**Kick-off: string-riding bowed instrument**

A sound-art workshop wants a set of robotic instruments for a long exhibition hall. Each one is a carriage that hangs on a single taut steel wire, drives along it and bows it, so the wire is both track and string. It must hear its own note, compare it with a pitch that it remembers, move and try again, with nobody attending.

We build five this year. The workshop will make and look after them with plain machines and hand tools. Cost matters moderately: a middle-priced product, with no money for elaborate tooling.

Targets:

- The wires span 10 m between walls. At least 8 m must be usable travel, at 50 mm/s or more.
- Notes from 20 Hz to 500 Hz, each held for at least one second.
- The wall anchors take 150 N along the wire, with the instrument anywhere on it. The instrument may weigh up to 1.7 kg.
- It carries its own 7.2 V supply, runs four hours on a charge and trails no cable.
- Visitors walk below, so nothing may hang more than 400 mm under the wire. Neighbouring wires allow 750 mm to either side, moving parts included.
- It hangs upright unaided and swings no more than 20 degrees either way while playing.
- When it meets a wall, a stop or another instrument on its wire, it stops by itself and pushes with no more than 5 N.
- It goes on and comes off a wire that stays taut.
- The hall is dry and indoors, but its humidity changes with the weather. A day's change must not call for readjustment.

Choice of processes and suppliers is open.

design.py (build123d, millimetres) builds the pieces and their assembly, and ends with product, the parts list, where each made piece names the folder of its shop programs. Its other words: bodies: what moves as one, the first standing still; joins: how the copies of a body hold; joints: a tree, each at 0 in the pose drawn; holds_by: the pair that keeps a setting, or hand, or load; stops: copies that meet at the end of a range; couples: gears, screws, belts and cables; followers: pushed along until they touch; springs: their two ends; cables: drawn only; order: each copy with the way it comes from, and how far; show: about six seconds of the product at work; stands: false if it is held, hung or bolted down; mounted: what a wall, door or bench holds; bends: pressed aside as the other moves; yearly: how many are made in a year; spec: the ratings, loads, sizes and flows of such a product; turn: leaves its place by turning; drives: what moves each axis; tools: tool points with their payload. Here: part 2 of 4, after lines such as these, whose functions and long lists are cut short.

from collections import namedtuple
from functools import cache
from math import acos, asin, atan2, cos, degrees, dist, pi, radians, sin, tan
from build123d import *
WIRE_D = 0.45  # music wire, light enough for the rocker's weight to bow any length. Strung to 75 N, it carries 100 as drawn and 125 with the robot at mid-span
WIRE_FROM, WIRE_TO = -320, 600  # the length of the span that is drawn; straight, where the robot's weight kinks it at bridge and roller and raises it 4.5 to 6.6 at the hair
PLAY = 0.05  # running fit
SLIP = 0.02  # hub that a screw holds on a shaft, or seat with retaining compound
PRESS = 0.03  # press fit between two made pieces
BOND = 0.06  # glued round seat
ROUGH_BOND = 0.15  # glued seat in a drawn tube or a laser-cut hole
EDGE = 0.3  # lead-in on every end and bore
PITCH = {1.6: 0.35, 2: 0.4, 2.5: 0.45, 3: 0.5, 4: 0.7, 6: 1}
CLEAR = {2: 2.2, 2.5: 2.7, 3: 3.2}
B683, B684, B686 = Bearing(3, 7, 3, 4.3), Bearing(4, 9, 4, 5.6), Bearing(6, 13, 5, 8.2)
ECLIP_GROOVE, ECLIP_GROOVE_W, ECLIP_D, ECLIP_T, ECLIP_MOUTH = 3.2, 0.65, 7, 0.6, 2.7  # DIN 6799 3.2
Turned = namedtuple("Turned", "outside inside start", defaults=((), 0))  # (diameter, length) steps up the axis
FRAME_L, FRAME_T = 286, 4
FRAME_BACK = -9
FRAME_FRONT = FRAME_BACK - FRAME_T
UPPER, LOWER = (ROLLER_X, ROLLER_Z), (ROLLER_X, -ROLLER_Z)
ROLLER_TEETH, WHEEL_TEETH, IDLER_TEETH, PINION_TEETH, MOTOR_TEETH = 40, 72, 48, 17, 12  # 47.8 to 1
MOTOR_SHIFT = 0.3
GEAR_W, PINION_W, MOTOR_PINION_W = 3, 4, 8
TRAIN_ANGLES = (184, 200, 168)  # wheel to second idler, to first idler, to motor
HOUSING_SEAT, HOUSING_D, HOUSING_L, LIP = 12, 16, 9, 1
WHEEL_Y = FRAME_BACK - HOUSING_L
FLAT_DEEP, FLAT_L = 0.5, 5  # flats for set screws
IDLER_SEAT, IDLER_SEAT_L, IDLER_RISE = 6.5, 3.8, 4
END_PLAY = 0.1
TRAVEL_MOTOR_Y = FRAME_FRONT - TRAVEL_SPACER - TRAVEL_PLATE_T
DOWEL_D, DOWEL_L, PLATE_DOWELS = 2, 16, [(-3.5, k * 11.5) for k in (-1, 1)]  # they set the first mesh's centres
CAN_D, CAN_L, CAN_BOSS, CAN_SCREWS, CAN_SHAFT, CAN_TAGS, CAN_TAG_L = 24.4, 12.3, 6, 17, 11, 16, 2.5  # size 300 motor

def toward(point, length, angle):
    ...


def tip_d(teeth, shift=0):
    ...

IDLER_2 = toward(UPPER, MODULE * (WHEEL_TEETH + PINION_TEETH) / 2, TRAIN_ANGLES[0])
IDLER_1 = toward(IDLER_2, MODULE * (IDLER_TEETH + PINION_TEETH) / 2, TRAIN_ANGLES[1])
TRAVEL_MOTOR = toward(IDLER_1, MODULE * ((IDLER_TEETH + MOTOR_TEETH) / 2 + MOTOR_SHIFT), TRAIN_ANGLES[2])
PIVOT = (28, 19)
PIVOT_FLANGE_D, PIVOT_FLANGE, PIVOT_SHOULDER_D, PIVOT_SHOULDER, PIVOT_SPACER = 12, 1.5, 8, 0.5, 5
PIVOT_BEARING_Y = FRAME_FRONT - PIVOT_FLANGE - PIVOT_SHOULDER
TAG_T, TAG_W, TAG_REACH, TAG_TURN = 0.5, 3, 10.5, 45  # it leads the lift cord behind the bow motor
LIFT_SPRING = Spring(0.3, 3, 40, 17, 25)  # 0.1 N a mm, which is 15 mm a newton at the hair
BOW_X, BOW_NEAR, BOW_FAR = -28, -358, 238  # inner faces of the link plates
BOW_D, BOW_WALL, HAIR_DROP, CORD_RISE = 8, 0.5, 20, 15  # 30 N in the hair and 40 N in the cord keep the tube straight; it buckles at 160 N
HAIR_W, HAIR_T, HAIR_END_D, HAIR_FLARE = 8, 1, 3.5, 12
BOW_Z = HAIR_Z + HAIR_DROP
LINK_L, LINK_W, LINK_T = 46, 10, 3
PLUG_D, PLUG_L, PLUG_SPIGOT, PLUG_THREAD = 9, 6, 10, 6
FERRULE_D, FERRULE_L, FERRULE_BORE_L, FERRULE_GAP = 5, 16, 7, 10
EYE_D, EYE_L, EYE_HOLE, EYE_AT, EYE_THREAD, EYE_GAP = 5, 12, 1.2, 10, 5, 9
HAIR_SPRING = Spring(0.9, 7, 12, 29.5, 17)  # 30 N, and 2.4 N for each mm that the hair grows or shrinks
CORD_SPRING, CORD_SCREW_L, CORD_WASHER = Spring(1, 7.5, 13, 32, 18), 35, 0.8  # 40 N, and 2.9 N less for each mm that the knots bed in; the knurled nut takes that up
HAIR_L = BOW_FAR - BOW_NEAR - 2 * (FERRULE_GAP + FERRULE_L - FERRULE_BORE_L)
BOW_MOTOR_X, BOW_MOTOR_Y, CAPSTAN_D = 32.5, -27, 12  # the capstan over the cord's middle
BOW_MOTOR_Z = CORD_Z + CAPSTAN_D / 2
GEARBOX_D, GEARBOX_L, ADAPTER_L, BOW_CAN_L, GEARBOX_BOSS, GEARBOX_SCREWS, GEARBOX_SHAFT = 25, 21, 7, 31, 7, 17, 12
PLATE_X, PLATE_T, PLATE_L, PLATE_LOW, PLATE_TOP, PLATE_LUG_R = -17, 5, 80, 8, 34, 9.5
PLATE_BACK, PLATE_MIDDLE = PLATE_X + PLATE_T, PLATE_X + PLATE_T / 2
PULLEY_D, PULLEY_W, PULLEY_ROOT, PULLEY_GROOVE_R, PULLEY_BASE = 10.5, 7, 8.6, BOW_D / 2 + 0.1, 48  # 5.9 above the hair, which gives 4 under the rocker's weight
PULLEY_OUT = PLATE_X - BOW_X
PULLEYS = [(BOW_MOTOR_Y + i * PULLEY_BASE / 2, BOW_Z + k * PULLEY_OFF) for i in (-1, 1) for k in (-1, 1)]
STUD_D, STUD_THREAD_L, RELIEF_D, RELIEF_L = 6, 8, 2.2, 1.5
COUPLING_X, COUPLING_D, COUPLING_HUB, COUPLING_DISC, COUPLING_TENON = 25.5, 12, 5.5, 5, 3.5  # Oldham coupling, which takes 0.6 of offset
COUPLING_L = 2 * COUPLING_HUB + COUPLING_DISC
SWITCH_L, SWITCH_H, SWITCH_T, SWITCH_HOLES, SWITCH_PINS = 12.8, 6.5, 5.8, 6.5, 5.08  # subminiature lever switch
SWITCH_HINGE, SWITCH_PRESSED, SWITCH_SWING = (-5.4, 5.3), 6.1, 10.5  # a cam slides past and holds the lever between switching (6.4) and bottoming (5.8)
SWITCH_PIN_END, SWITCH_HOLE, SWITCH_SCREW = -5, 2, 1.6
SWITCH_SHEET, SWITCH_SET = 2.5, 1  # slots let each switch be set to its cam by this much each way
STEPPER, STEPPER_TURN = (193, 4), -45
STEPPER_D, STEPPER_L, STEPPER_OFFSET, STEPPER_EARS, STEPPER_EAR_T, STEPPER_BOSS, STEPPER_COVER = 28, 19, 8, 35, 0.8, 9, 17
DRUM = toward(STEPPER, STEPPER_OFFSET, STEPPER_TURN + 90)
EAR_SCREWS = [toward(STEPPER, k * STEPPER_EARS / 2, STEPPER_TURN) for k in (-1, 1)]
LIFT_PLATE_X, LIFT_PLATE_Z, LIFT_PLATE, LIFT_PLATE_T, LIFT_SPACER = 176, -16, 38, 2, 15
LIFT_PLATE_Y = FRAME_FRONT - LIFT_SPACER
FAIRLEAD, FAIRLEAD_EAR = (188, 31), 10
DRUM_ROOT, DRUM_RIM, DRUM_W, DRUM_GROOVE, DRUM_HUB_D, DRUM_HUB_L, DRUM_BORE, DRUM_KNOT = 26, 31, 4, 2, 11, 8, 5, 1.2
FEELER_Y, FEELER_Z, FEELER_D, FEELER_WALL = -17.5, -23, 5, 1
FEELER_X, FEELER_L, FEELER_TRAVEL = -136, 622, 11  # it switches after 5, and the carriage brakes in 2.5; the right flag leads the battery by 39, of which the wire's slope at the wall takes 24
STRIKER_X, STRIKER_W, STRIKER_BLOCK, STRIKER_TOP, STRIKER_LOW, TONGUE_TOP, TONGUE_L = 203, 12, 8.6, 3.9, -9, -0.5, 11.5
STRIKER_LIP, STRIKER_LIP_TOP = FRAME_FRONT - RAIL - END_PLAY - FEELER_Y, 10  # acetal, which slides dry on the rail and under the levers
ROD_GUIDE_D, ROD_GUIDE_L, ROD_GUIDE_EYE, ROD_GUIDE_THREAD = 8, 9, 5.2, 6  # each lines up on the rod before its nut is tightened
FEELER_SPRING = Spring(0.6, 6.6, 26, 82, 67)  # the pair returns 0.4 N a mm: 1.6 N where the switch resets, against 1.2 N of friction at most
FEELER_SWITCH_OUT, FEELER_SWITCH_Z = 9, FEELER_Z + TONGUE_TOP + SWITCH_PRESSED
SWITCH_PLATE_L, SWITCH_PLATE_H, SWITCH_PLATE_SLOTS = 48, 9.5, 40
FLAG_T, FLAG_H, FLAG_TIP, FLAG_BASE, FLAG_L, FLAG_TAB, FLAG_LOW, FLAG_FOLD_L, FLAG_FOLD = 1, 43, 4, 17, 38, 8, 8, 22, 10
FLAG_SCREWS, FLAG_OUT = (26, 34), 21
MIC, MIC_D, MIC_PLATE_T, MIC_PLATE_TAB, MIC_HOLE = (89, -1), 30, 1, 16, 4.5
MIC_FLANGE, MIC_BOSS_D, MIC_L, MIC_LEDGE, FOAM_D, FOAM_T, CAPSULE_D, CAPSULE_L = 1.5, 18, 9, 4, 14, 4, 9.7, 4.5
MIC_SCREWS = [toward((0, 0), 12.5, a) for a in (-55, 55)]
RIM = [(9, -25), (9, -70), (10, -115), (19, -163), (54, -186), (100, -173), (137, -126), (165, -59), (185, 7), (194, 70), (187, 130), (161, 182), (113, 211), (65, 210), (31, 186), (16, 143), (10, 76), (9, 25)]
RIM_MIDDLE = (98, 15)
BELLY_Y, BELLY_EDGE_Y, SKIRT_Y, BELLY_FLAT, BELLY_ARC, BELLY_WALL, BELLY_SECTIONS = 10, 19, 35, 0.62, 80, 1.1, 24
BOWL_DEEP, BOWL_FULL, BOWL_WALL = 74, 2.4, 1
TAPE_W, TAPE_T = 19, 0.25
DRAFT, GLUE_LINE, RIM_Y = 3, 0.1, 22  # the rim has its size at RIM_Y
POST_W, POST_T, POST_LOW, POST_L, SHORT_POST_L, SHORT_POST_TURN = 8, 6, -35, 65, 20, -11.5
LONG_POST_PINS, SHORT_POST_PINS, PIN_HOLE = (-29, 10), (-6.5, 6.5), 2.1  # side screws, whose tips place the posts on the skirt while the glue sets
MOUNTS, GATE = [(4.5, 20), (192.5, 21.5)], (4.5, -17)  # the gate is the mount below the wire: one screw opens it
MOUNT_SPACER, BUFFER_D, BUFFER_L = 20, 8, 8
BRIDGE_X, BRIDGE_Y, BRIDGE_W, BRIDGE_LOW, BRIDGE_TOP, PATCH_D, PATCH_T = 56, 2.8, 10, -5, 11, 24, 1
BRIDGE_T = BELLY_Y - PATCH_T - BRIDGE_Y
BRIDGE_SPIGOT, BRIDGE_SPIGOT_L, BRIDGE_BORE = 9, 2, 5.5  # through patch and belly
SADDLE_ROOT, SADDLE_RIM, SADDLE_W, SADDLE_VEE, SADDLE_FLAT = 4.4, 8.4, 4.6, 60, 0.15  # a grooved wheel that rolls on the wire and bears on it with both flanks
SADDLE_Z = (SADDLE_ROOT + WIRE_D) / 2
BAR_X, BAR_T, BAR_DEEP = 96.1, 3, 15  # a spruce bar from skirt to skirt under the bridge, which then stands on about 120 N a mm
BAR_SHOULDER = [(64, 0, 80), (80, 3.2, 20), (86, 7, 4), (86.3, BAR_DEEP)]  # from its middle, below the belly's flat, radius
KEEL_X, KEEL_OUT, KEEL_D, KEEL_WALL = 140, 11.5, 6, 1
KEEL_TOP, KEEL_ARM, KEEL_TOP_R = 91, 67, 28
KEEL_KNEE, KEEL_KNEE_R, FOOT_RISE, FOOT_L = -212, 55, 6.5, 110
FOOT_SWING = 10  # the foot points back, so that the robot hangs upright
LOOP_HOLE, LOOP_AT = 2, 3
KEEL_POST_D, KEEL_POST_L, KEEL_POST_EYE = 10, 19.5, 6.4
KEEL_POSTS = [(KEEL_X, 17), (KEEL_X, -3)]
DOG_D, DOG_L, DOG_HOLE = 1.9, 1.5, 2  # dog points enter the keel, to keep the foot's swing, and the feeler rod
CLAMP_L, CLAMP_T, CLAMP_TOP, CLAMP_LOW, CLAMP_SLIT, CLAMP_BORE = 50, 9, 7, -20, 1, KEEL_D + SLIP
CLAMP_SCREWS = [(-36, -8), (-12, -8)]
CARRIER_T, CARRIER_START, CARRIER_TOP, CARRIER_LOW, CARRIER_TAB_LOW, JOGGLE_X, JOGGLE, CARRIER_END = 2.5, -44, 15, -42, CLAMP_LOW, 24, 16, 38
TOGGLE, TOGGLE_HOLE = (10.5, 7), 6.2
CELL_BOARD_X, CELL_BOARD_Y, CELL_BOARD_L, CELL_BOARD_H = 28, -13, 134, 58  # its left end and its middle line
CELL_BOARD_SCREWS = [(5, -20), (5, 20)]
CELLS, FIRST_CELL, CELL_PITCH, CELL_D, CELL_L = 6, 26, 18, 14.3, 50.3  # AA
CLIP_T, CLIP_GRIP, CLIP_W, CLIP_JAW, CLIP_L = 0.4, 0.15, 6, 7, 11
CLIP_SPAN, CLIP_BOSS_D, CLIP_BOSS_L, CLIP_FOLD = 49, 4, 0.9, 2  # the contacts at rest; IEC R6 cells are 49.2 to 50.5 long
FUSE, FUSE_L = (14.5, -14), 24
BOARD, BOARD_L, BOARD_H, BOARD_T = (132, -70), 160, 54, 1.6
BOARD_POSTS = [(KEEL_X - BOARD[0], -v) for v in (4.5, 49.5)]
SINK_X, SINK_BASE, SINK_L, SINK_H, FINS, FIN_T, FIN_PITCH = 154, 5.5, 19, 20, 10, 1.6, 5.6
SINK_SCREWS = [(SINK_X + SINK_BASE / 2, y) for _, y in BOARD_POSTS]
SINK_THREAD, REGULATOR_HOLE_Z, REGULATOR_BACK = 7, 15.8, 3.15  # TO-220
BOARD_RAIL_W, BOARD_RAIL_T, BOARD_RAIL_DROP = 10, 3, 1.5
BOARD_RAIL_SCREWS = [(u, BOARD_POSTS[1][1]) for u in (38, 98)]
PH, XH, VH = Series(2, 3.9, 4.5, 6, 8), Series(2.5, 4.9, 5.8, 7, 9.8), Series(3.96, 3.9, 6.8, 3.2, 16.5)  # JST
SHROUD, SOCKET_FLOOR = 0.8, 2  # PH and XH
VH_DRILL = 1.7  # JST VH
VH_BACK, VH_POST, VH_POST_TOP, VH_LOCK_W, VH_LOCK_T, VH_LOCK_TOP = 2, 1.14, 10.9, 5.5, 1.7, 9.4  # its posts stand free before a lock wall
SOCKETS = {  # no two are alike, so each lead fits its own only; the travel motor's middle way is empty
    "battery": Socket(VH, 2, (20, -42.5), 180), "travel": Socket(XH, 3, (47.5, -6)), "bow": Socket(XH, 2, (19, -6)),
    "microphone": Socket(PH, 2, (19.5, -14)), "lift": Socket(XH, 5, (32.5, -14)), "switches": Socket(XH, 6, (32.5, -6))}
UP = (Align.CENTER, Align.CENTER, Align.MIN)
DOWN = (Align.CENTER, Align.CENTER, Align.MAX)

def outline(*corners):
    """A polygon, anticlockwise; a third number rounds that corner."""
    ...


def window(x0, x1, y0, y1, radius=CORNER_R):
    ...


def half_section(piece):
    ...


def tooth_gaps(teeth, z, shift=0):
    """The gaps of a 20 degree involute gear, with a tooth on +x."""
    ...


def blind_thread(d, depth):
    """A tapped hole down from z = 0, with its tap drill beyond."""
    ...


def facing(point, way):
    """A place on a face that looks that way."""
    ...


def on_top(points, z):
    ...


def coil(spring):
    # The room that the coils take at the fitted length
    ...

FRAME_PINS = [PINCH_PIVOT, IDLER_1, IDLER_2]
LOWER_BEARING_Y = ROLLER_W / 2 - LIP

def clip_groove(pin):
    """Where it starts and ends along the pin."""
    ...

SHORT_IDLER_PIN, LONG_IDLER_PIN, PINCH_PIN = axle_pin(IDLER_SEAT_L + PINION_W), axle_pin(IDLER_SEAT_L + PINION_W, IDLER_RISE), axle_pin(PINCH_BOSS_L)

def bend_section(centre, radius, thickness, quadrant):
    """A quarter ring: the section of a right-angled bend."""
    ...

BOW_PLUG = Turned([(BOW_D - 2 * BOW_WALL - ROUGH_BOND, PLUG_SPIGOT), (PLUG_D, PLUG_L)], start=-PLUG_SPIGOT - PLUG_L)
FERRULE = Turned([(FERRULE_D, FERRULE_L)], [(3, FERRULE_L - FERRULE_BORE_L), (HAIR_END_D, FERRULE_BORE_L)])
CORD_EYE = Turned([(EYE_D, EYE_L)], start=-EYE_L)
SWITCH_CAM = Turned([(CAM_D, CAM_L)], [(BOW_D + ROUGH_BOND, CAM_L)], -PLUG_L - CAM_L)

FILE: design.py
def make_bow_plug():
    with BuildPart() as plug:
        revolve(half_section(BOW_PLUG), Axis.Z)
        add(blind_thread(3, PLUG_THREAD), mode=Mode.SUBTRACT)
    return plug.part


def make_link_plate():
    with BuildPart() as plate:
        with BuildSketch():
            with Locations((0, (CORD_RISE - HAIR_DROP) / 2)):
                RectangleRounded(LINK_W, LINK_L, 1.5)
            with Locations((0, -HAIR_DROP), (0, 0), (0, CORD_RISE)):
                Circle(CLEAR[3] / 2, mode=Mode.SUBTRACT)
        extrude(amount=LINK_T)
    return plate.part


def make_ferrule():
    with BuildPart() as ferrule:
        revolve(half_section(FERRULE), Axis.Z)
    return ferrule.part


def make_cord_eye():
    with BuildPart() as eye:
        revolve(half_section(CORD_EYE), Axis.Z)
        add(blind_thread(3, EYE_THREAD), mode=Mode.SUBTRACT)
        with Locations(facing((0, EYE_D / 2, -EYE_AT), (0, 1, 0))):
            Hole(EYE_HOLE / 2)
    return eye.part


def make_switch_cam():
    with BuildPart() as cam:
        revolve(half_section(SWITCH_CAM), Axis.Z)
    return cam.part


def make_hair_spring():
    return coil(HAIR_SPRING)


def make_cord_spring():
    return coil(CORD_SPRING)


# Lift drive

LIFT_DRUM = Turned([(DRUM_HUB_D, DRUM_HUB_L), (DRUM_RIM, DRUM_W)], [(DRUM_BORE + PLAY, DRUM_HUB_L + DRUM_W)], -DRUM_HUB_L - DRUM_W / 2)
DRUM_SCREW = -(DRUM_HUB_L + DRUM_W) / 2
DRUM_KNOT_R = DRUM_ROOT / 2 + DRUM_KNOT / 2 + 0.3


def make_lift_drum():
    with BuildPart() as drum:
        revolve(half_section(LIFT_DRUM), Axis.Z)
        with BuildSketch(Plane.XZ):
            with Locations((DRUM_ROOT / 2, 0)):
                Rectangle(DRUM_RIM / 2, DRUM_GROOVE, align=(Align.MIN, Align.CENTER))
        revolve(axis=Axis.Z, mode=Mode.SUBTRACT)
        with Locations((DRUM_KNOT_R, 0, 0)):
            Hole(DRUM_KNOT / 2)
        with Locations(facing((0, DRUM_HUB_D / 2, DRUM_SCREW), (0, 1, 0))):
            Cylinder(3 / 2, DRUM_HUB_D / 2, align=DOWN, mode=Mode.SUBTRACT)
    return drum.part


def make_lift_plate():
    x0, z0, x1, z1, ear = LIFT_PLATE_X, LIFT_PLATE_Z, LIFT_PLATE_X + LIFT_PLATE, LIFT_PLATE_Z + LIFT_PLATE, FAIRLEAD_EAR / 2
    x, z = FAIRLEAD
    with BuildPart() as plate:
        with BuildSketch():
            add(outline((x0, z0, 1.5), (x1, z0, 1.5), (x1, z1, 1.5), (x + ear, z1, 2), (x + ear, z + ear, 4), (x - ear, z + ear, 4), (x - ear, z1, 2), (x0, z1, 1.5)))
            with Locations(DRUM):
                Circle(STEPPER_BOSS / 2 + 0.25, mode=Mode.SUBTRACT)
            with Locations(FAIRLEAD, *EAR_SCREWS):
                Circle(CLEAR[3] / 2, mode=Mode.SUBTRACT)
        extrude(amount=LIFT_PLATE_T)
    return plate.part


def make_lift_spring():
    return coil(LIFT_SPRING)


# Feeler

ROD_GUIDE = Turned([(3, ROD_GUIDE_THREAD - RELIEF_L), (RELIEF_D, RELIEF_L), (ROD_GUIDE_D, ROD_GUIDE_L)], start=-ROD_GUIDE_THREAD)
FEELER_HOLES = [x - FLAG_OUT for x in FLAG_SCREWS]


def make_feeler_rod():
    with BuildPart() as rod:
        with BuildSketch(Plane.YZ):
            Circle(FEELER_D / 2)
            Circle(FEELER_D / 2 - FEELER_WALL, mode=Mode.SUBTRACT)
        extrude(amount=FEELER_L)
        with Locations(*[facing((x, 0, 0), (0, 1, 0)) for x in FEELER_HOLES], *[(FEELER_L - x, 0, 0) for x in FEELER_HOLES]):
            Cylinder(CLEAR[2] / 2, 2 * FEELER_D, mode=Mode.SUBTRACT)
        with Locations((STRIKER_X - FEELER_X, 0, 0)):
            Cylinder(DOG_HOLE / 2, FEELER_D, align=DOWN, mode=Mode.SUBTRACT)
    return rod.part


def make_rod_guide():
    with BuildPart() as guide:
        revolve(half_section(ROD_GUIDE), Axis.Z)
        with Locations(facing((0, 0, FRAME_FRONT - FEELER_Y), (1, 0, 0))):
            Cylinder(ROD_GUIDE_EYE / 2, 2 * ROD_GUIDE_D, mode=Mode.SUBTRACT)
    return guide.part


def make_striker():
    """It slides under and in front of the low rail, which keeps the rod from turning; the top of its tongue is the cam of the two switches."""
    half = STRIKER_BLOCK / 2
    with BuildPart() as striker:
        extrude(outline((-half, STRIKER_LOW), (half + TONGUE_L, STRIKER_LOW), (half + TONGUE_L, TONGUE_TOP), (half, TONGUE_TOP), (half, STRIKER_TOP),
                        (STRIKER_LIP, STRIKER_TOP), (STRIKER_LIP, STRIKER_LIP_TOP), (-half, STRIKER_LIP_TOP)), STRIKER_W)
        with Locations((0, 0, STRIKER_W)):
            CounterSinkHole((FEELER_D + PLAY) / 2, FEELER_D / 2 + EDGE, counter_sink_angle=90)
        with Locations(facing((0, STRIKER_LOW, STRIKER_W / 2), (0, -1, 0))):
            Cylinder(3 / 2, -STRIKER_LOW, align=DOWN, mode=Mode.SUBTRACT)
    return striker.part


SWITCH_PLATE_HOLES = [(side * FEELER_SWITCH_OUT + k * SWITCH_HOLES / 2, 0) for side in (-1, 1) for k in (-1, 1)]


def switch_plate_blank():
    with BuildSketch() as blank:
        RectangleRounded(SWITCH_PLATE_L, SWITCH_PLATE_H, 1)
        with GridLocations(SWITCH_PLATE_SLOTS, 0, 2, 1):
            SlotCenterToCenter(2 * SWITCH_SET, CLEAR[2], rotation=90, mode=Mode.SUBTRACT)
    return blank.sketch


def make_switch_plate():
    with BuildPart() as plate:
        extrude(switch_plate_blank(), SWITCH_SHEET)
        with Locations(*SWITCH_PLATE_HOLES):
            Hole(SWITCH_SCREW / 2)
    return plate.part


def make_feeler_spring():
    return coil(FEELER_SPRING)


FLAG_ROOT = 2 * FLAG_T - FLAG_LOW


def flag_blade():
    tab = FLAG_TAB / 2
    with BuildSketch() as blade:
        add(outline((0, FLAG_ROOT), (FLAG_FOLD_L, FLAG_ROOT), (FLAG_FOLD_L, FLAG_ROOT + 0.5), (FLAG_FOLD_L + 8, -tab), (FLAG_L, -tab, 2), (FLAG_L, tab, 2), (FLAG_BASE - 1, tab, 1.5), (FLAG_TIP, FLAG_H, 1.5), (0, FLAG_H, 1.5)))
        with Locations(*[(x, 0) for x in FLAG_SCREWS]):
            Circle(CLEAR[2] / 2, mode=Mode.SUBTRACT)
    return blade.sketch


def make_flag():
    t = FLAG_T
    with BuildPart() as flag:
        extrude(flag_blade(), t)
        with BuildSketch(Plane.YZ):
            with Locations((FLAG_ROOT, -t)):
                Circle(2 * t)
                Circle(t, mode=Mode.SUBTRACT)
                Rectangle(3 * t, 3 * t, align=(Align.MAX, Align.MIN), mode=Mode.INTERSECT)
            with Locations((-FLAG_LOW, -t)):
                Rectangle(t, FLAG_FOLD - 2 * t, align=(Align.MIN, Align.MAX))
        extrude(amount=FLAG_FOLD_L)
    return flag.part


# Microphone

MICROPHONE_CUP = Turned([(MIC_D, MIC_FLANGE), (MIC_BOSS_D, MIC_L - MIC_FLANGE)], [(CAPSULE_D + 1.3, MIC_LEDGE), (FOAM_D, MIC_L - MIC_LEDGE)])


def make_microphone_cup():
    with BuildPart() as cup:
        revolve(half_section(MICROPHONE_CUP), Axis.Z)
        with Locations(*MIC_SCREWS):
            Hole(CLEAR[2] / 2)
    return cup.part


def make_microphone_plate():
    r = MIC_D / 2
    with BuildPart() as plate:
        with BuildSketch():
            Circle(r)
            add(outline((-MIC_PLATE_TAB, -r, 4), (0, -r), (0, r), (-MIC_PLATE_TAB, r, 1.5)))
            Circle(MIC_HOLE / 2, mode=Mode.SUBTRACT)
            with Locations(*MIC_SCREWS):
                Circle(CLEAR[2] / 2, mode=Mode.SUBTRACT)
        extrude(amount=MIC_PLATE_T)
    return plate.part


def make_foam_ring():
    with BuildPart() as ring:
        with BuildSketch():
            Circle(FOAM_D / 2)
            Circle(CAPSULE_D / 2, mode=Mode.SUBTRACT)
        extrude(amount=FOAM_T)
    return ring.part


# Resonator

def rim_section(size, inset, z):
    """The rim, scaled about its middle, set in by inset, at height z."""
    knots = [0]
    for a, b in zip(RIM, RIM[1:] + RIM[:1]):
        knots.append(knots[-1] + dist(a, b))
    middle, points = Vector(RIM_MIDDLE), []
    for before, point, after in zip(RIM[-1:] + RIM[:-1], RIM, RIM[1:] + RIM[:1]):
        along = (Vector(point) - Vector(before)).normalized() + (Vector(after) - Vector(point)).normalized()
        inward = Vector(-along.Y, along.X).normalized()
        points.append(middle + (Vector(point) - middle) * size + inward * inset + Vector(0, 0, z))
    return Face(Wire(Edge.make_spline(points, periodic=True, parameters=knots)))


def draft_inset(z):
    """How far the draft sets a wall in, at z from the seam."""
    return tan(radians(DRAFT)) * (z - SKIRT_Y + RIM_Y)


def belly_body(wall=0, past=0):
    """From the skirt's edge at z = 0 up to the flat of the belly, through sections at even steps."""
    skirt, crown = SKIRT_Y - BELLY_EDGE_Y - wall, BELLY_EDGE_Y - BELLY_Y
    shoulder = (1 - BELLY_FLAT) * RIM_MIDDLE[0]
    with BuildLine() as profile:
        Line((0, -past), (0, skirt))
        EllipticalCenterArc((shoulder, skirt), shoulder, crown / sin(radians(BELLY_ARC)), start_angle=180, arc_size=-BELLY_ARC)
    sections = []
    for k in range(BELLY_SECTIONS):
        inward, z, _ = profile.wire() @ (k / (BELLY_SECTIONS - 1))
        sections.append(rim_section(1 - inward / RIM_MIDDLE[0], wall * (1 - inward / shoulder) ** 6 + draft_inset(z), z))
    with BuildPart() as body:
        loft(sections)
    return body.part


POST_Y = BELLY_EDGE_Y + POST_T / 2
POST_PINS = [((MOUNTS[0][0], z), 180) for z in LONG_POST_PINS] + [(toward(MOUNTS[1], s, 90 + SHORT_POST_TURN), SHORT_POST_TURN) for s in SHORT_POST_PINS]  # on the post's middle line, and the way out
SKIRT_HOLES = [((*toward(at, -POST_W / 2, angle), SKIRT_Y - POST_Y), (*toward((0, 0), -1, angle), 0)) for at, angle in POST_PINS]
BELLY_HOLE = (BRIDGE_X, SADDLE_Z, SKIRT_Y - BELLY_Y)


def make_belly():
    with BuildPart() as belly:
        add(belly_body())
        add(belly_body(BELLY_WALL, 1), mode=Mode.SUBTRACT)
        with Locations(*[facing(at, inward) for at, inward in SKIRT_HOLES]):
            Cylinder(PIN_HOLE / 2, POST_W / 2, align=UP, mode=Mode.SUBTRACT)
        with Locations(BELLY_HOLE):
            Hole(BRIDGE_SPIGOT / 2, 2 * BELLY_WALL)
    return belly.part


def make_belly_bar():
    """Its grain runs along it."""
    half = [(x, -deep, *radius) for x, deep, *radius in BAR_SHOULDER]
    with BuildPart() as bar:
        extrude(outline(*half[::-1], *[(-x, *rest) for x, *rest in half]), BAR_T)
    return bar.part


def bowl_section(angle, wall):
    """From the rim at 0 to the crown at 90 degrees."""
    t = radians(angle)
    size, deep = cos(t) ** (2 / BOWL_FULL), sin(t) ** (2 / BOWL_FULL)
    return rim_section(size, (wall + draft_inset(BOWL_DEEP * deep * cos(t))) * size, -(BOWL_DEEP - wall) * deep)


def bowl_body(wall=0, past=0):
    """From the rim at z = 0 down to the crown."""
    with BuildPart() as body:
        loft([rim_section(1, wall + draft_inset(0), past), *[bowl_section(angle, wall) for angle in (5, 12, 20, 28, 36, 44, 52, 60, 68, 75, 81, 85)]])
    return body.part


def make_bowl():
    with BuildPart() as bowl:
        add(bowl_body())
        add(bowl_body(BOWL_WALL, 0.5), mode=Mode.SUBTRACT)
    return bowl.part


def seam_sections(out, half):
    angle = degrees(asin((half / BOWL_DEEP) ** (BOWL_FULL / 2)))
    return [rim_section(1, draft_inset(half) - out, half), *[bowl_section(k * angle / 2, -out) for k in range(3)]]


def make_seam_tape():
    with BuildPart() as tape:
        loft(seam_sections(GLUE_LINE + TAPE_T, TAPE_W / 2), ruled=True)
        loft(seam_sections(GLUE_LINE, TAPE_W / 2 + 0.5), ruled=True, mode=Mode.SUBTRACT)
    return tape.part


LONG_POST_HOLES = [z - POST_LOW for _, z in (MOUNTS[0], GATE)]


def make_long_post():
    with BuildPart() as post:
        Box(POST_W, POST_L, POST_T, align=(Align.CENTER, Align.MIN, Align.MIN))
        with Locations(*[(0, y, POST_T) for y in LONG_POST_HOLES]):
            Hole(CLEAR[3] / 2)
        with Locations(*[facing((0, z - POST_LOW, POST_T / 2), (1, 0, 0)) for z in LONG_POST_PINS]):
            Hole(2 / 2)
    return post.part


def make_short_post():
    with BuildPart() as post:
        Box(POST_W, SHORT_POST_L, POST_T, align=UP)
        Hole(CLEAR[3] / 2)
        with Locations(*[facing((0, y, POST_T / 2), (1, 0, 0)) for y in SHORT_POST_PINS]):
            Hole(2 / 2)
    return post.part


SADDLE = Turned([(SADDLE_RIM, SADDLE_W), (B683.land - 0.1, BRIDGE_Y - SADDLE_W / 2), (B683.bore - SLIP, 2 * B683.width)], start=-SADDLE_W / 2)
SADDLE_FLOOR = 2 * SADDLE_Z - WIRE_D / sin(radians(SADDLE_VEE / 2)) + SADDLE_FLAT / tan(radians(SADDLE_VEE / 2))


def bridge_outline():
    return window(-BRIDGE_W / 2, BRIDGE_W / 2, BRIDGE_LOW - SADDLE_Z, BRIDGE_TOP - SADDLE_Z, 2)


def make_bridge():
    with BuildPart() as bridge:
        extrude(bridge_outline(), BRIDGE_T)
        Cylinder((BRIDGE_SPIGOT - BOND) / 2, BRIDGE_SPIGOT_L, align=DOWN)
        with Locations((0, 0, BRIDGE_T)):
            CounterBoreHole(BRIDGE_BORE / 2, (B683.d + SLIP) / 2, 2 * B683.width)
            CounterSinkHole(B683.d / 2, B683.d / 2 + EDGE, depth=1, counter_sink_angle=90)
    return bridge.part


def make_bridge_patch():
    with BuildPart() as patch:
        Cylinder(PATCH_D / 2, PATCH_T, align=UP)
        Hole((BRIDGE_SPIGOT + ROUGH_BOND) / 2)
    return patch.part


def saddle_vee():
    """(r, z) from rim to rim."""
    floor, rim = SADDLE_FLOOR / 2, SADDLE_RIM / 2
    mouth = SADDLE_FLAT / 2 + (rim - floor) * tan(radians(SADDLE_VEE / 2))
    return [(rim, -mouth), (floor, -SADDLE_FLAT / 2), (floor, SADDLE_FLAT / 2), (rim, mouth)]


def make_saddle():
    with BuildPart() as saddle:
        revolve(half_section(SADDLE), Axis.Z)
        with BuildSketch(Plane.XZ):
            Polygon(*saddle_vee()[::-1], align=None)
        revolve(axis=Axis.Z, mode=Mode.SUBTRACT)
    return saddle.part


# Keel, board and battery

KEEL_POST = Turned([(KEEL_POST_D, KEEL_POST_L)], [(3, KEEL_POST_L)])
KEEL_POST_EYE_Z = KEEL_OUT + (KEEL_POST_EYE - KEEL_D) / 2
FOOT_PLANE = Plane(origin=(0, 0, KEEL_KNEE), x_dir=(cos(radians(FOOT_SWING)), sin(radians(FOOT_SWING)), 0), z_dir=(sin(radians(FOOT_SWING)), -cos(radians(FOOT_SWING)), 0))
KNEE_END = toward((KEEL_KNEE_R, 0), KEEL_KNEE_R, 270 + FOOT_RISE)
FOOT_END = toward(KNEE_END, FOOT_L, FOOT_RISE)


def make_keel():
    with BuildPart() as keel:
        with BuildLine() as path:
            FilletPolyline((-KEEL_ARM, 0, KEEL_TOP), (0, 0, KEEL_TOP), (0, 0, KEEL_KNEE), radius=KEEL_TOP_R)
            knee = [(0, 0), toward((KEEL_KNEE_R, 0), KEEL_KNEE_R, 225), KNEE_END]
            ThreePointArc(*[FOOT_PLANE.from_local_coords(p) for p in knee])
            Line(FOOT_PLANE.from_local_coords(KNEE_END), FOOT_PLANE.from_local_coords(FOOT_END))
        with BuildSketch(Plane(origin=(-KEEL_ARM, 0, KEEL_TOP), z_dir=(1, 0, 0))):
            Circle(KEEL_D / 2)
            Circle(KEEL_D / 2 - KEEL_WALL, mode=Mode.SUBTRACT)
        sweep(path=path.wire())
        with Locations((LOOP_AT - KEEL_ARM, 0, KEEL_TOP)):
            Cylinder(LOOP_HOLE / 2, 2 * KEEL_D, mode=Mode.SUBTRACT)
        with Locations(facing((0, 0, KEEL_POSTS[0][1]), (0, -1, 0))):
            Cylinder(DOG_HOLE / 2, KEEL_D, align=UP, mode=Mode.SUBTRACT)
    return keel.part


def make_keel_post():
    with BuildPart() as post:
        revolve(half_section(KEEL_POST), Axis.Z)
        with Locations(facing((0, 0, KEEL_POST_EYE_Z), (0, 1, 0))):
            Cylinder(KEEL_POST_EYE / 2, 2 * KEEL_POST_D, mode=Mode.SUBTRACT)
    return post.part


def make_battery_clamp():
    with BuildPart() as clamp:
        with BuildSketch(Plane.YZ):
            with Locations((CLAMP_TOP, 0)):
                Rectangle(CLAMP_TOP - CLAMP_LOW, CLAMP_T, align=(Align.MAX, Align.CENTER))
            Circle(CLAMP_BORE / 2, mode=Mode.SUBTRACT)
            Rectangle(-CLAMP_LOW, CLAMP_SLIT, align=(Align.MAX, Align.CENTER), mode=Mode.SUBTRACT)
        extrude(amount=-CLAMP_L)
        with Locations(*on_top(CLAMP_SCREWS, CLAMP_T / 2)):
            Hole(CLEAR[3] / 2)
    return clamp.part


def carrier_tab():
    """Up to the first bend, which begins at JOGGLE_X less two thicknesses."""
    root = JOGGLE_X - 2 * CARRIER_T
    with BuildSketch() as tab:
        add(outline((CARRIER_START, CARRIER_TAB_LOW, 2), (root, CARRIER_TAB_LOW), (root, CARRIER_TOP), (3, CARRIER_TOP, 2), (-2, CLAMP_TOP - 1, 2), (CARRIER_START, CLAMP_TOP - 1, 2)))
        with Locations(*CLAMP_SCREWS):
            Circle(CLEAR[3] / 2, mode=Mode.SUBTRACT)
        with Locations(TOGGLE):
            Circle(TOGGLE_HOLE / 2, mode=Mode.SUBTRACT)
    return tab.sketch


def carrier_flange():
    root = JOGGLE_X + CARRIER_T
    with BuildSketch() as flange:
        add(outline((root, CARRIER_LOW), (CARRIER_END, CARRIER_LOW, 2), (CARRIER_END, CARRIER_TOP, 2), (root, CARRIER_TOP)))
        with Locations(*[(CELL_BOARD_X + x, CELL_BOARD_Y + y) for x, y in CELL_BOARD_SCREWS]):
            Circle(CLEAR[3] / 2, mode=Mode.SUBTRACT)
    return flange.sketch


def make_battery_carrier():
    t = CARRIER_T
    with BuildPart() as carrier:
        extrude(carrier_tab(), t)
        extrude(Pos(0, CARRIER_TOP, 0) * bend_section((JOGGLE_X - 2 * t, -t), t, t, (Align.MIN, Align.MIN)), CARRIER_TOP - CARRIER_TAB_LOW, dir=(0, -1, 0))
        with Locations((JOGGLE_X, CARRIER_TOP, -t)):
            Box(t, CARRIER_TOP - CARRIER_LOW, JOGGLE - 3 * t, align=(Align.MAX, Align.MAX, Align.MAX))
        extrude(Pos(0, CARRIER_TOP, 0) * bend_section((JOGGLE_X + t, 2 * t - JOGGLE), t, t, (Align.MAX, Align.MAX)), CARRIER_TOP - CARRIER_LOW, dir=(0, -1, 0))
        extrude(Pos(0, 0, -JOGGLE) * carrier_flange(), t)
    return carrier.part


def make_cell_board():
    with BuildPart() as board:
        with BuildSketch():
            Rectangle(CELL_BOARD_L, CELL_BOARD_H, align=(Align.MIN, Align.CENTER))
            with Locations(*CELL_BOARD_SCREWS):
                Circle(CLEAR[3] / 2, mode=Mode.SUBTRACT)
        extrude(amount=BOARD_T)
    return board.part

def make_board():
    with BuildPart() as board:
        with BuildSketch():
            Rectangle(BOARD_L, BOARD_H, align=(Align.MIN, Align.MAX))
            for d, places in ((CLEAR[3], BOARD_POSTS), (CLEAR[2.5], SINK_SCREWS + BOARD_RAIL_SCREWS)):
                with Locations(*places):
                    Circle(d / 2, mode=Mode.SUBTRACT)
            with Locations(SOCKETS["battery"].at), GridLocations(VH.pitch, 0, SOCKETS["battery"].ways, 1):
                Circle(VH_DRILL / 2, mode=Mode.SUBTRACT)
        extrude(amount=BOARD_T)
    return board.part


BOARD_RAIL_X = 2


def make_board_rail():
    (post, y), sink = BOARD_POSTS[1], SINK_SCREWS[1][0]
    with BuildPart() as bar:
        with Locations((BOARD_RAIL_X, -BOARD_RAIL_DROP)):
            Box(BOARD_L + 1 - BOARD_RAIL_X, BOARD_RAIL_W, BOARD_RAIL_T, align=(Align.MIN, Align.CENTER, Align.MIN))
        for d, places in ((CLEAR[3], [post]), (CLEAR[2.5], [sink]), (2.5, [x for x, _ in BOARD_RAIL_SCREWS])):
            with Locations(*[(x, 0) for x in places]):
                Hole(d / 2)
    return bar.part


SINK_W = (FINS - 1) * FIN_PITCH + FIN_T


def make_heat_sink():
    with BuildPart() as sink:
        with BuildSketch():
            Rectangle(SINK_BASE, SINK_W, align=(Align.MIN, Align.CENTER))
            with GridLocations(0, FIN_PITCH, 1, FINS):
                Rectangle(SINK_L, FIN_T, align=(Align.MIN, Align.CENTER))
        extrude(amount=SINK_H)
        with Locations(*[facing((SINK_BASE / 2, y + BOARD_H / 2, 0), (0, 0, -1)) for _, y in SINK_SCREWS]):
            add(blind_thread(2.5, SINK_THREAD), mode=Mode.SUBTRACT)
        with Locations(facing((0, 0, REGULATOR_HOLE_Z), (-1, 0, 0))):
            Hole(3 / 2)
    return sink.part


# Standard parts

def hexagon(across, z=0):
    with BuildSketch(Plane.XY.offset(z)) as sketch:
        RegularPolygon(across / 2, 6, major_radius=False)
    return sketch.sketch


@cache
def make_cap_screw(d, length):
    head, key = {2: (3.8, 1.5), 2.5: (4.5, 2), 3: (5.5, 2.5)}[d]
    with BuildPart() as screw:
        Cylinder(head / 2, d, align=UP)
        Cylinder(d / 2, length, align=DOWN)
        chamfer(screw.edges().group_by(Axis.Z)[0] + screw.edges().group_by(Axis.Z)[-1], 0.1 * d)
        extrude(hexagon(key, d), -0.55 * d, mode=Mode.SUBTRACT)
    return screw.part


@cache
def make_pan_screw(length, d=2):
    with BuildPart() as screw:
        Cylinder(d, 0.8 * d, align=UP)
        fillet(screw.edges().group_by(Axis.Z)[-1], 0.4 * d)
        Cylinder(d / 2, length, align=DOWN)
        with Locations((0, 0, 0.8 * d)):
            Box(d, d / 4, d / 2, align=DOWN, mode=Mode.SUBTRACT)
            Box(d / 4, d, d / 2, align=DOWN, mode=Mode.SUBTRACT)
    return screw.part


@cache
def make_button_screw(length, d=3):
    (head, high, key), tip = {3: (5.7, 1.65, 2), 4: (7.6, 2.2, 2.5)}[d], 0.7 * PITCH[d]
    flat, rim = d / 2 - tip, PITCH[d] / 2
    with BuildPart() as screw:
        with BuildSketch(Plane.XZ):
            with BuildLine():
                Polyline((flat, high), (0, high), (0, -length), (flat, -length), (d / 2, tip - length), (d / 2, 0), (head / 2, 0), (head / 2, rim))
                ThreePointArc((head / 2, rim), (3 * head / 8, 2 * high / 3), (flat, high))
            make_face()
        revolve(axis=Axis.Z)
        extrude(hexagon(key, high), -d / 3, mode=Mode.SUBTRACT)
    return screw.part


@cache
def make_countersunk_screw(length):
    with BuildPart() as screw:
        Cone(1.5, 3.36, 1.86, align=DOWN)
        Cylinder(1.5, length, align=DOWN)
        extrude(hexagon(2), -1.3, mode=Mode.SUBTRACT)
    return screw.part


@cache
def make_set_screw(length):
    with BuildPart() as screw:
        Cylinder(1.5, length, align=DOWN)
        chamfer(screw.edges().group_by(Axis.Z)[0], 0.35)
        extrude(hexagon(1.5), -0.39 * length, mode=Mode.SUBTRACT)
    return screw.part


def make_dog_screw(length):
    with BuildPart() as screw:
        Cylinder(1.5, length - DOG_L, align=DOWN)
        Cylinder(DOG_D / 2, length, align=DOWN)
        extrude(hexagon(1.5), -2, mode=Mode.SUBTRACT)
    return screw.part


def make_dowel():
    with BuildPart() as dowel:
        Cylinder(DOWEL_D / 2, DOWEL_L, align=UP)
        chamfer(dowel.edges().filter_by(GeomType.CIRCLE), 0.2)
    return dowel.part


def make_mast_tag():
    with BuildPart() as tag:
        with BuildSketch():
            Circle(5.5 / 2)
            with Locations((TAG_REACH / 2, 0)):
                SlotCenterToCenter(TAG_REACH, TAG_W)
            Circle(CLEAR[3] / 2, mode=Mode.SUBTRACT)
            with Locations((TAG_REACH, 0)):
                Circle(1.4 / 2, mode=Mode.SUBTRACT)
        extrude(amount=TAG_T)
    return tag.part


@cache
def make_threaded_rod(length):
    with BuildPart() as rod:
        Cylinder(1.5, length, align=DOWN)
        chamfer(rod.edges().group_by(Axis.Z)[0], 0.35)
    return rod.part


@cache
def make_nut(d, high=None):
    with BuildPart() as nut:
        extrude(hexagon({2: 4, 3: 5.5, 6: 10}[d]), high or 0.8 * d)
        Hole(d / 2)
    return nut.part


@cache
def make_lock_nut():
    with BuildPart() as nut:
        extrude(hexagon(5.5), 2.4)
        Cylinder(2.6, 4, align=UP)
        fillet(nut.edges().group_by(Axis.Z)[-1], 0.4)
        Hole(1.5)
    return nut.part


def make_knurled_nut():
    with BuildPart() as nut:
        Cylinder(3, 3.9, align=UP)
        with Locations((0, 0, 3.9)):
            Cylinder(6, 3, align=UP)
        Hole(1.5)
    return nut.part


@cache
def make_sleeve(bore, outside, length):
    """Washers, spacers and the rings of a ball bearing."""
    with BuildPart() as sleeve:
        Cylinder(outside / 2, length, align=UP)
        Hole(bore / 2)
    return sleeve.part


def make_inner_ring(bearing):
    return make_sleeve(bearing.bore, bearing.land, bearing.width)


def make_outer_ring(bearing):
    return make_sleeve(bearing.land + 0.4, bearing.d, bearing.width)


def make_e_clip():
    """Open toward +x."""
    with BuildPart() as clip:
        with BuildSketch():
            Circle(ECLIP_D / 2)
            Circle(ECLIP_GROOVE / 2, mode=Mode.SUBTRACT)
            Rectangle(ECLIP_D, ECLIP_MOUTH, align=(Align.MIN, Align.CENTER), mode=Mode.SUBTRACT)
        extrude(amount=ECLIP_T)
    return clip.part


def make_buffer():
    with BuildPart() as buffer:
        Cylinder(BUFFER_D / 2, BUFFER_L, align=UP)
        Cylinder(1.5, 6, align=DOWN)
        with Locations((0, 0, BUFFER_L)):
            Cylinder(1.5, 4, align=DOWN, mode=Mode.SUBTRACT)
    return buffer.part


# Bought units

def make_wire():
    with BuildPart() as wire:
        Cylinder(WIRE_D / 2, WIRE_TO - WIRE_FROM, align=UP)
    return wire.part


def make_hair():
    # About 160 rosined hairs, drawn as one ribbon
    end = HAIR_END_D - BOND
    with BuildPart() as hair:
        with BuildSketch(Plane.XY.offset(FERRULE_BORE_L + HAIR_FLARE)) as ribbon:
            Ellipse(HAIR_W / 2, HAIR_T / 2)
        extrude(amount=HAIR_L / 2 - FERRULE_BORE_L - HAIR_FLARE)
        with BuildSketch(Plane.XY.offset(FERRULE_BORE_L)) as bound:
            Circle(end / 2)
        extrude(amount=-FERRULE_BORE_L)
        loft([bound.sketch, ribbon.sketch])
        mirror(about=Plane.XY.offset(HAIR_L / 2))
    return hair.part


def make_travel_motor():
    with BuildPart() as motor:
        Cylinder(CAN_D / 2, CAN_L, align=DOWN)
        fillet(motor.edges().filter_by(GeomType.CIRCLE), 0.8)
        Cylinder(CAN_BOSS / 2, 1.2, align=UP)
        Cylinder(1.02, 5, mode=Mode.SUBTRACT)
        with GridLocations(0, CAN_SCREWS, 1, 2):
            Cylinder(1, 6, mode=Mode.SUBTRACT)
        with Locations((-CAN_TAGS / 2, 0, -CAN_L), (CAN_TAGS / 2, 0, -CAN_L)):
            Box(0.4, 2.4, CAN_TAG_L, align=DOWN)
    return motor.part


def make_travel_motor_shaft():
    with BuildPart() as shaft:
        with Locations((0, 0, -2.1)):
            Cylinder(1, CAN_SHAFT + 2.1, align=UP)
        chamfer(shaft.edges().group_by(Axis.Z)[-1], 0.2)
    return shaft.part


def make_motor_pinion():
    with BuildPart() as pinion:
        Cylinder(tip_d(MOTOR_TEETH, MOTOR_SHIFT) / 2, MOTOR_PINION_W, align=UP)
        extrude(tooth_gaps(MOTOR_TEETH, 0, MOTOR_SHIFT), MOTOR_PINION_W, dir=(0, 0, 1), mode=Mode.SUBTRACT)
        Hole(1.97 / 2)
    return pinion.part


def make_suppressor():
    with BuildPart() as capacitor:
        with Locations((0, 2, 0)):
            Box(CAN_TAGS - 0.4, 11, 4, align=UP)
        fillet(capacitor.edges().filter_by(Axis.Z), 1.5)
    return capacitor.part


def make_bow_gearbox():
    with BuildPart() as box:
        Cylinder(GEARBOX_D / 2, GEARBOX_L, align=DOWN)
        chamfer(box.edges().filter_by(GeomType.CIRCLE), 0.4)
        Cylinder(GEARBOX_BOSS / 2, 2.5, align=UP)
        Cylinder(2.03, 8, mode=Mode.SUBTRACT)
        with GridLocations(GEARBOX_SCREWS, 0, 2, 1):
            Cylinder(1.5, 10, mode=Mode.SUBTRACT)
    return box.part


def make_bow_motor_flange():
    with BuildPart() as flange:
        with Locations((0, 0, -GEARBOX_L)):
            Cylinder(GEARBOX_D / 2, ADAPTER_L, align=DOWN)
        chamfer(flange.edges().filter_by(GeomType.CIRCLE), 0.4)
    return flange.part


BOW_MOTOR_L = GEARBOX_L + ADAPTER_L + BOW_CAN_L


def make_bow_motor():
    with BuildPart() as motor:
        with Locations((0, 0, -BOW_MOTOR_L)):
            Cylinder(CAN_D / 2, BOW_CAN_L, align=UP)
            fillet(motor.edges().group_by(Axis.Z)[0], 0.8)
            Cylinder(3.2, 1.5, align=DOWN)
            with GridLocations(CAN_TAGS, 0, 2, 1):
                Box(0.4, 2.4, 3, align=DOWN)
    return motor.part


def make_bow_motor_shaft():
    with BuildPart() as shaft:
        with Locations((0, 0, -3.9)):
            Cylinder(2, GEARBOX_SHAFT + 3.9, align=UP)
        chamfer(shaft.edges().group_by(Axis.Z)[-1], 0.3)
        with Locations((0, 2 - FLAT_DEEP, GEARBOX_SHAFT)):
            Box(4, 1, 8, align=(Align.CENTER, Align.MIN, Align.MAX), mode=Mode.SUBTRACT)
    return shaft.part


def make_coupling():
    """One of the two hubs."""
    with BuildPart() as hub:
        Cylinder(COUPLING_D / 2, COUPLING_HUB + COUPLING_DISC / 2 - 0.5, align=UP)
        with Locations((0, 0, COUPLING_HUB)), PolarLocations(COUPLING_TENON / 2, 2, 45):
            Box(COUPLING_D, COUPLING_D, COUPLING_DISC, align=(Align.MIN, Align.CENTER, Align.MIN), mode=Mode.SUBTRACT)
        Cylinder((B684.bore + SLIP) / 2, COUPLING_HUB - 0.4, align=UP, mode=Mode.SUBTRACT)
        with Locations(facing((0, COUPLING_D / 2, COUPLING_HUB / 2), (0, 1, 0))):
            Cylinder(3 / 2, COUPLING_D / 2, align=DOWN, mode=Mode.SUBTRACT)
    return hub.part


def make_coupling_disc():
    with BuildPart() as disc:
        Cylinder(COUPLING_D / 2, COUPLING_DISC, align=UP)
        with Locations(Location((0, 0, 0), 45), Location((0, 0, COUPLING_DISC), -45)):
            Box(COUPLING_TENON, 2 * COUPLING_D, COUPLING_DISC - 0.8, mode=Mode.SUBTRACT)
    return disc.part


def make_lift_motor():
    with BuildPart() as motor:
        with Locations((0, -STEPPER_OFFSET)):
            Cylinder(STEPPER_D / 2, STEPPER_L, align=DOWN)
        fillet(motor.edges().group_by(Axis.Z)[0], 0.8)
        with BuildSketch():
            with Locations((0, -STEPPER_OFFSET)):
                SlotOverall(STEPPER_EARS + 7, 7)
                with GridLocations(STEPPER_EARS, 0, 2, 1):
                    Circle(2.1, mode=Mode.SUBTRACT)
        extrude(amount=-STEPPER_EAR_T)
        Cylinder(STEPPER_BOSS / 2, 1.5, align=UP)
        Cylinder(DRUM_BORE / 2 + 0.05, 12, mode=Mode.SUBTRACT)
    return motor.part


def make_lift_motor_cover():
    with BuildPart() as cover:
        with Locations((0, -STEPPER_OFFSET - STEPPER_COVER, 1 - STEPPER_L)):
            Box(14.6, STEPPER_COVER, STEPPER_L - 2.5, align=(Align.CENTER, Align.MIN, Align.MIN))
        fillet(cover.edges().filter_by(Axis.Z), 1)
        with Locations((0, -STEPPER_OFFSET)):
            Cylinder(STEPPER_D / 2, STEPPER_L, align=DOWN, mode=Mode.SUBTRACT)
    return cover.part


def make_lift_motor_shaft():
    with BuildPart() as shaft:
        with Locations((0, 0, -5.5)):
            Cylinder(DRUM_BORE / 2, 15.5, align=UP)
        with Locations((0, 2.5, 10), (0, -2.5, 10)):
            Box(DRUM_BORE, 2, 6, align=DOWN, mode=Mode.SUBTRACT)
    return shaft.part


def make_switch_case():
    with BuildPart() as case:
        with Locations((0, -1.5, 0)):
            Box(SWITCH_L, SWITCH_H, SWITCH_T, align=(Align.CENTER, Align.MIN, Align.MIN))
        chamfer(case.edges().filter_by(Axis.Z), 0.4)
        with GridLocations(SWITCH_HOLES, 0, 2, 1):
            Hole(SWITCH_HOLE / 2)
        with Locations((-1.5, 3.6, SWITCH_T / 2)):
            Box(2.5, 2.8, 1.7, mode=Mode.SUBTRACT)
        with Locations((*SWITCH_HINGE, SWITCH_T / 2)):
            Cylinder(0.65, 3.4, mode=Mode.SUBTRACT)
    return case.part


def make_switch_terminals():
    with BuildPart() as tabs:
        with Locations(*[(k * SWITCH_PINS, SWITCH_PIN_END, SWITCH_T / 2) for k in (-1, 0, 1)]):
            Box(0.5, 3.5, 1.2, align=(Align.CENTER, Align.MIN, Align.CENTER))
    return tabs.part


def make_switch_lever():
    with BuildPart() as lever:
        with Locations(Location((*SWITCH_HINGE, SWITCH_T / 2), (0, 0, 12.5))):
            Cylinder(0.6, 3.2)
            Box(10.8, 0.3, 3.2, align=(Align.MIN, Align.CENTER, Align.CENTER))
        with Locations(facing((-1.5, 4, SWITCH_T / 2), (0, 1, 0))):
            Cylinder(0.8, 2.1, align=UP)
    return lever.part


TOGGLE_PIVOT = 6.9


def make_toggle_bush():
    with BuildPart() as bush:
        Box(13.2, 7.9, 0.6, align=DOWN)
        Cylinder(3, 9, align=UP)
        chamfer(bush.edges().group_by(Axis.Z)[-1], 0.4)
        with Locations((0, 0, 4.5)):
            Cylinder(2.21, 9, align=UP, mode=Mode.SUBTRACT)
    return bush.part


def make_toggle_nut():
    with BuildPart() as nut:
        extrude(hexagon(8), 2)
        Hole(3)
    return nut.part


def make_toggle_case():
    with BuildPart() as case:
        with Locations((0, 0, -0.6)):
            Box(12.8, 7.5, 9.1, align=DOWN)
        chamfer(case.edges().group_by(Axis.Z)[0], 0.5)
    return case.part


def make_toggle_terminals():
    with BuildPart() as tabs:
        with Locations((-4.7, 0, -9.7), (0, 0, -9.7)):
            Box(0.8, 2, 4.2, align=DOWN)
    return tabs.part


def make_toggle_lever():
    with BuildPart() as lever:
        with Locations(Location((0, 0, TOGGLE_PIVOT), (0, -12.5, 0))):
            Sphere(2.16)
            Cone(1, 1.5, 11, align=UP)
        fillet(lever.edges().group_by(Axis.Z)[-1], 0.8)
    return lever.part


CELL_Z = CLIP_T + CELL_D / 2
CELL_X = [FIRST_CELL + k * CELL_PITCH for k in range(CELLS)]


def make_cell_clip():
    """Two jaws round the cell, which lies along y from 0, and a folded leaf whose boss presses on its end; drawn at rest."""
    leaf, top = (CELL_L - CLIP_SPAN) / 2 - CLIP_BOSS_L, CELL_Z + CLIP_W
    with BuildPart() as clip:
        with BuildSketch(Plane.XZ.offset(-CLIP_L)):
            with Locations((0, CELL_Z)):
                Circle(CELL_D / 2 - CLIP_GRIP + CLIP_T)
                Circle(CELL_D / 2 - CLIP_GRIP, mode=Mode.SUBTRACT)
            with Locations((0, CELL_Z + CELL_D / 4)):
                Rectangle(2 * CELL_D, CELL_D, align=(Align.CENTER, Align.MIN), mode=Mode.SUBTRACT)
        extrude(amount=CLIP_JAW)
        with BuildSketch(Plane.YZ):
            with Locations((leaf - CLIP_FOLD / 2, top)):
                Circle(CLIP_FOLD / 2)
                Rectangle(CLIP_FOLD, top, align=(Align.CENTER, Align.MAX))
                Circle(CLIP_FOLD / 2 - CLIP_T, mode=Mode.SUBTRACT)
                Rectangle(CLIP_FOLD - 2 * CLIP_T, top, align=(Align.CENTER, Align.MAX), mode=Mode.SUBTRACT)
            with Locations((leaf, 0)):
                Rectangle(2 * CLIP_T, CELL_Z - CLIP_W / 2, align=(Align.CENTER, Align.MIN), mode=Mode.SUBTRACT)
            with Locations((CLIP_L, 0)):
                Rectangle(CLIP_L + CLIP_FOLD - leaf, CLIP_T, align=(Align.MAX, Align.MIN))
        extrude(amount=CLIP_W / 2, both=True)
        with Locations(facing((0, leaf, CELL_Z), (0, 1, 0))):
            Cone(CLIP_BOSS_D / 2, CLIP_BOSS_D / 2 - CLIP_BOSS_L, CLIP_BOSS_L, align=UP)
    return clip.part


def make_cell():
    with BuildPart() as cell:
        Cylinder(CELL_D / 2, CELL_L - 1.2, align=UP)
        chamfer(cell.edges().filter_by(GeomType.CIRCLE), 0.4)
        Cylinder(2.55, CELL_L, align=UP)
    return cell.part


def make_fuse():
    with BuildPart() as fuse:
        with BuildSketch():
            RectangleRounded(5, FUSE_L, 2)
        extrude(amount=3)
    return fuse.part


def make_capsule():
    with BuildPart() as capsule:
        Cylinder(CAPSULE_D / 2, CAPSULE_L, align=UP)
        fillet(capsule.edges().group_by(Axis.Z)[-1], 0.25)
        with GridLocations(2.54, 0, 2, 1):
            Cylinder(0.9, 0.2, align=DOWN)
    return capsule.part


def make_regulator():
    with BuildPart() as chip:
        with Locations((0, 0, 3)):
            Box(4.4, 10, 9.2, align=(Align.MAX, Align.CENTER, Align.MIN))
            Box(1.3, 10, 15.6, align=(Align.MAX, Align.CENTER, Align.MIN))
        with Locations(*[(-REGULATOR_BACK, k * 2.54, 0) for k in (-1, 0, 1)]):
            Box(0.5, 1.3, 3, align=UP)
        with Locations(facing((0, 0, REGULATOR_HOLE_Z), (1, 0, 0))):
            Hole(3.7 / 2)
    return chip.part


def header_length(series, ways):
    return (ways - 1) * series.pitch + series.ends


def make_socket(name):
    series, ways, *_ = SOCKETS[name]
    length = header_length(series, ways)
    with BuildPart() as socket:
        Box(length, series.width, series.high, align=UP)
        with Locations((0, 0, SOCKET_FLOOR)):
            Box(length - 2 * SHROUD, series.width - 2 * SHROUD, series.high, align=UP, mode=Mode.SUBTRACT)
            with Locations((0, (series.width - SHROUD) / 2, 1)):
                Box(1.6, 1, series.high, align=UP, mode=Mode.SUBTRACT)
    return socket.part


def make_plug(name):
    series, ways, *_ = SOCKETS[name]
    with BuildPart() as plug:
        with Locations((0, 0, SOCKET_FLOOR)):
            Box(header_length(series, ways) - 2 * SHROUD, series.width - 2 * SHROUD + PRESS, series.top - SOCKET_FLOOR, align=UP)
            with Locations((0, series.width / 2 - 0.5, 1.2)):
                Box(1.4, SHROUD, series.high - SOCKET_FLOOR, align=UP)  # key
    return plug.part


def make_supply_socket():
    ways = SOCKETS["battery"].ways
    with BuildPart() as socket:
        with Locations((0, VH_BACK)):
            Box(header_length(VH, ways), VH.width, VH.high, align=(Align.CENTER, Align.MAX, Align.MIN))
            Box(VH_LOCK_W, VH_LOCK_T, VH_LOCK_TOP, align=(Align.CENTER, Align.MIN, Align.MIN))
        with GridLocations(VH.pitch, 0, ways, 1):
            Box(VH_POST, VH_POST, VH_POST_TOP, align=UP)
    return socket.part


def make_supply_plug():
    ways = SOCKETS["battery"].ways
    with BuildPart() as plug:
        with Locations((0, VH_BACK, VH.high)):
            Box(header_length(VH, ways), VH.width, VH.top - VH.high, align=(Align.CENTER, Align.MAX, Align.MIN))
        with Locations((0, VH_BACK, VH_LOCK_TOP + 1)):
            Box(VH_LOCK_W, VH_LOCK_T + 1, 2, align=(Align.CENTER, Align.MIN, Align.MIN))
        with Locations((0, VH_BACK + VH_LOCK_T, VH.top)):
            Box(VH_LOCK_W, 1, VH.top - VH.high - 2, align=(Align.CENTER, Align.MIN, Align.MAX))  # latch
        with GridLocations(VH.pitch, 0, ways, 1):
            Box(VH_POST - PRESS, VH_POST - PRESS, VH_POST_TOP + 1, align=UP, mode=Mode.SUBTRACT)
    return plug.part


# Places

WIRE_Z = -KEEL_KNEE - toward(toward(FOOT_END, JOGGLE_X - CARRIER_T, FOOT_RISE), CARRIER_LOW, FOOT_RISE + 90)[1]  # the battery's corner is the lowest point


def place(x, y, z, along, out, turn=0):
    return Location(Plane(origin=(x, y, WIRE_Z + z), x_dir=along, z_dir=out)) * Rot(0, 0, turn)


def front(at, y, turn=0):
    """Lying in the frame's plane, its z toward the viewer."""
    return place(at[0], y, at[1], (1, 0, 0), (0, -1, 0), turn)


def back(at, y, turn=0):
    return place(at[0], y, at[1], (-1, 0, 0), (0, 1, 0), turn)


def left(x, at, turn=0):
    return place(x, *at, (0, -1, 0), (-1, 0, 0), turn)


def right(x, at, turn=0):
    return place(x, *at, (0, 1, 0), (1, 0, 0), turn)


def upright(x, y, z):
    return place(x, y, z, (1, 0, 0), (0, 0, 1))


def hanging(x, y, z):
    return place(x, y, z, (1, 0, 0), (0, 0, -1))


def radial(hub, z, top):
    """A set screw on the +y side of a hub, its top that far from the axis."""
    return hub * facing((0, top, z), (0, 1, 0))


def meshing(turn, teeth, angle, other):
    """The turn of a gear of other teeth that stands at angle from this one."""
    return angle + 180 + 180 / other - (turn - angle) * teeth / other


ORIGIN, FLIP = (0, 0), Rot(0, 180, 0)
IDLER_2_TURN = meshing(0, WHEEL_TEETH, TRAIN_ANGLES[0], PINION_TEETH)
IDLER_1_TURN = meshing(IDLER_2_TURN, IDLER_TEETH, TRAIN_ANGLES[1], PINION_TEETH)
MOTOR_TURN = meshing(IDLER_1_TURN, IDLER_TEETH, TRAIN_ANGLES[2], MOTOR_TEETH)
AT_IDLERS = [front(IDLER_1, FRAME_FRONT - END_PLAY, IDLER_1_TURN), front(IDLER_2, FRAME_FRONT - IDLER_RISE - END_PLAY, IDLER_2_TURN)]
AT_PIN_CLIPS = [front(at, FRAME_FRONT - clip_groove(pin)[0], 90) for at, pin in zip(FRAME_PINS, (PINCH_PIN, SHORT_IDLER_PIN, LONG_IDLER_PIN))]
AT_PIVOT_BEARINGS = [front(PIVOT, PIVOT_BEARING_Y - k * (B686.width + PIVOT_SPACER)) for k in (0, 1)]
AT_TRAVEL_MOTOR = back(TRAVEL_MOTOR, TRAVEL_MOTOR_Y)
AT_WHEEL = front(UPPER, WHEEL_Y)
AT_DRIVE_BEARINGS = [front(UPPER, FRAME_BACK - LIP - k * B684.width) for k in (0, 1)] + [front(LOWER, LOWER_BEARING_Y - k * B684.width) for k in (0, 1)]
AT_LIFT_MOTOR = back(DRUM, LIFT_PLATE_Y - LIFT_PLATE_T, -STEPPER_TURN)
AT_EARS = [front(at, LIFT_PLATE_Y - LIFT_PLATE_T - STEPPER_EAR_T) for at in EAR_SCREWS]
AT_DRUM = back(DRUM, LIFT_PLATE_Y + PULLEY_OUT, -STEPPER_TURN)
AT_STUDS = [left(PLATE_X, at) for at in PULLEYS] + [back(FAIRLEAD, LIFT_PLATE_Y)]
AT_GUIDE_BEARINGS = [at * Pos(0, 0, PULLEY_OUT + PULLEY_W / 2 - k * B683.width) for k in (2, 1) for at in AT_STUDS]
AT_SADDLE = back((BRIDGE_X, SADDLE_Z), 0)
AT_GUIDE_BEARINGS += [AT_SADDLE * Pos(0, 0, BRIDGE_Y + k * B683.width) for k in (1, 0)]
AT_BOW_MOTOR = left(BOW_MOTOR_X, (BOW_MOTOR_Y, BOW_MOTOR_Z))
AT_COUPLING = left(COUPLING_X, (BOW_MOTOR_Y, BOW_MOTOR_Z))
AT_HUBS = [AT_COUPLING, AT_COUPLING * Pos(0, 0, COUPLING_L) * FLIP]
AT_CAPSTAN = left(BOW_X, (BOW_MOTOR_Y, BOW_MOTOR_Z))
AT_CAPSTAN_HOUSING = right(PLATE_BACK - FRAME_T, (BOW_MOTOR_Y, BOW_MOTOR_Z))
AT_DRIVE_BEARINGS += [AT_CAPSTAN_HOUSING * Pos(0, 0, LIP + k * B684.width) for k in (0, 1)]
AT_BOW_ENDS = [front((BOW_X, BOW_Z), BOW_NEAR), back((BOW_X, BOW_Z), BOW_FAR)]
AT_HAIR_ENDS = [at * Pos(0, -HAIR_DROP) for at in AT_BOW_ENDS]
AT_CORD_ENDS = [at * Pos(0, CORD_RISE) for at in AT_BOW_ENDS]
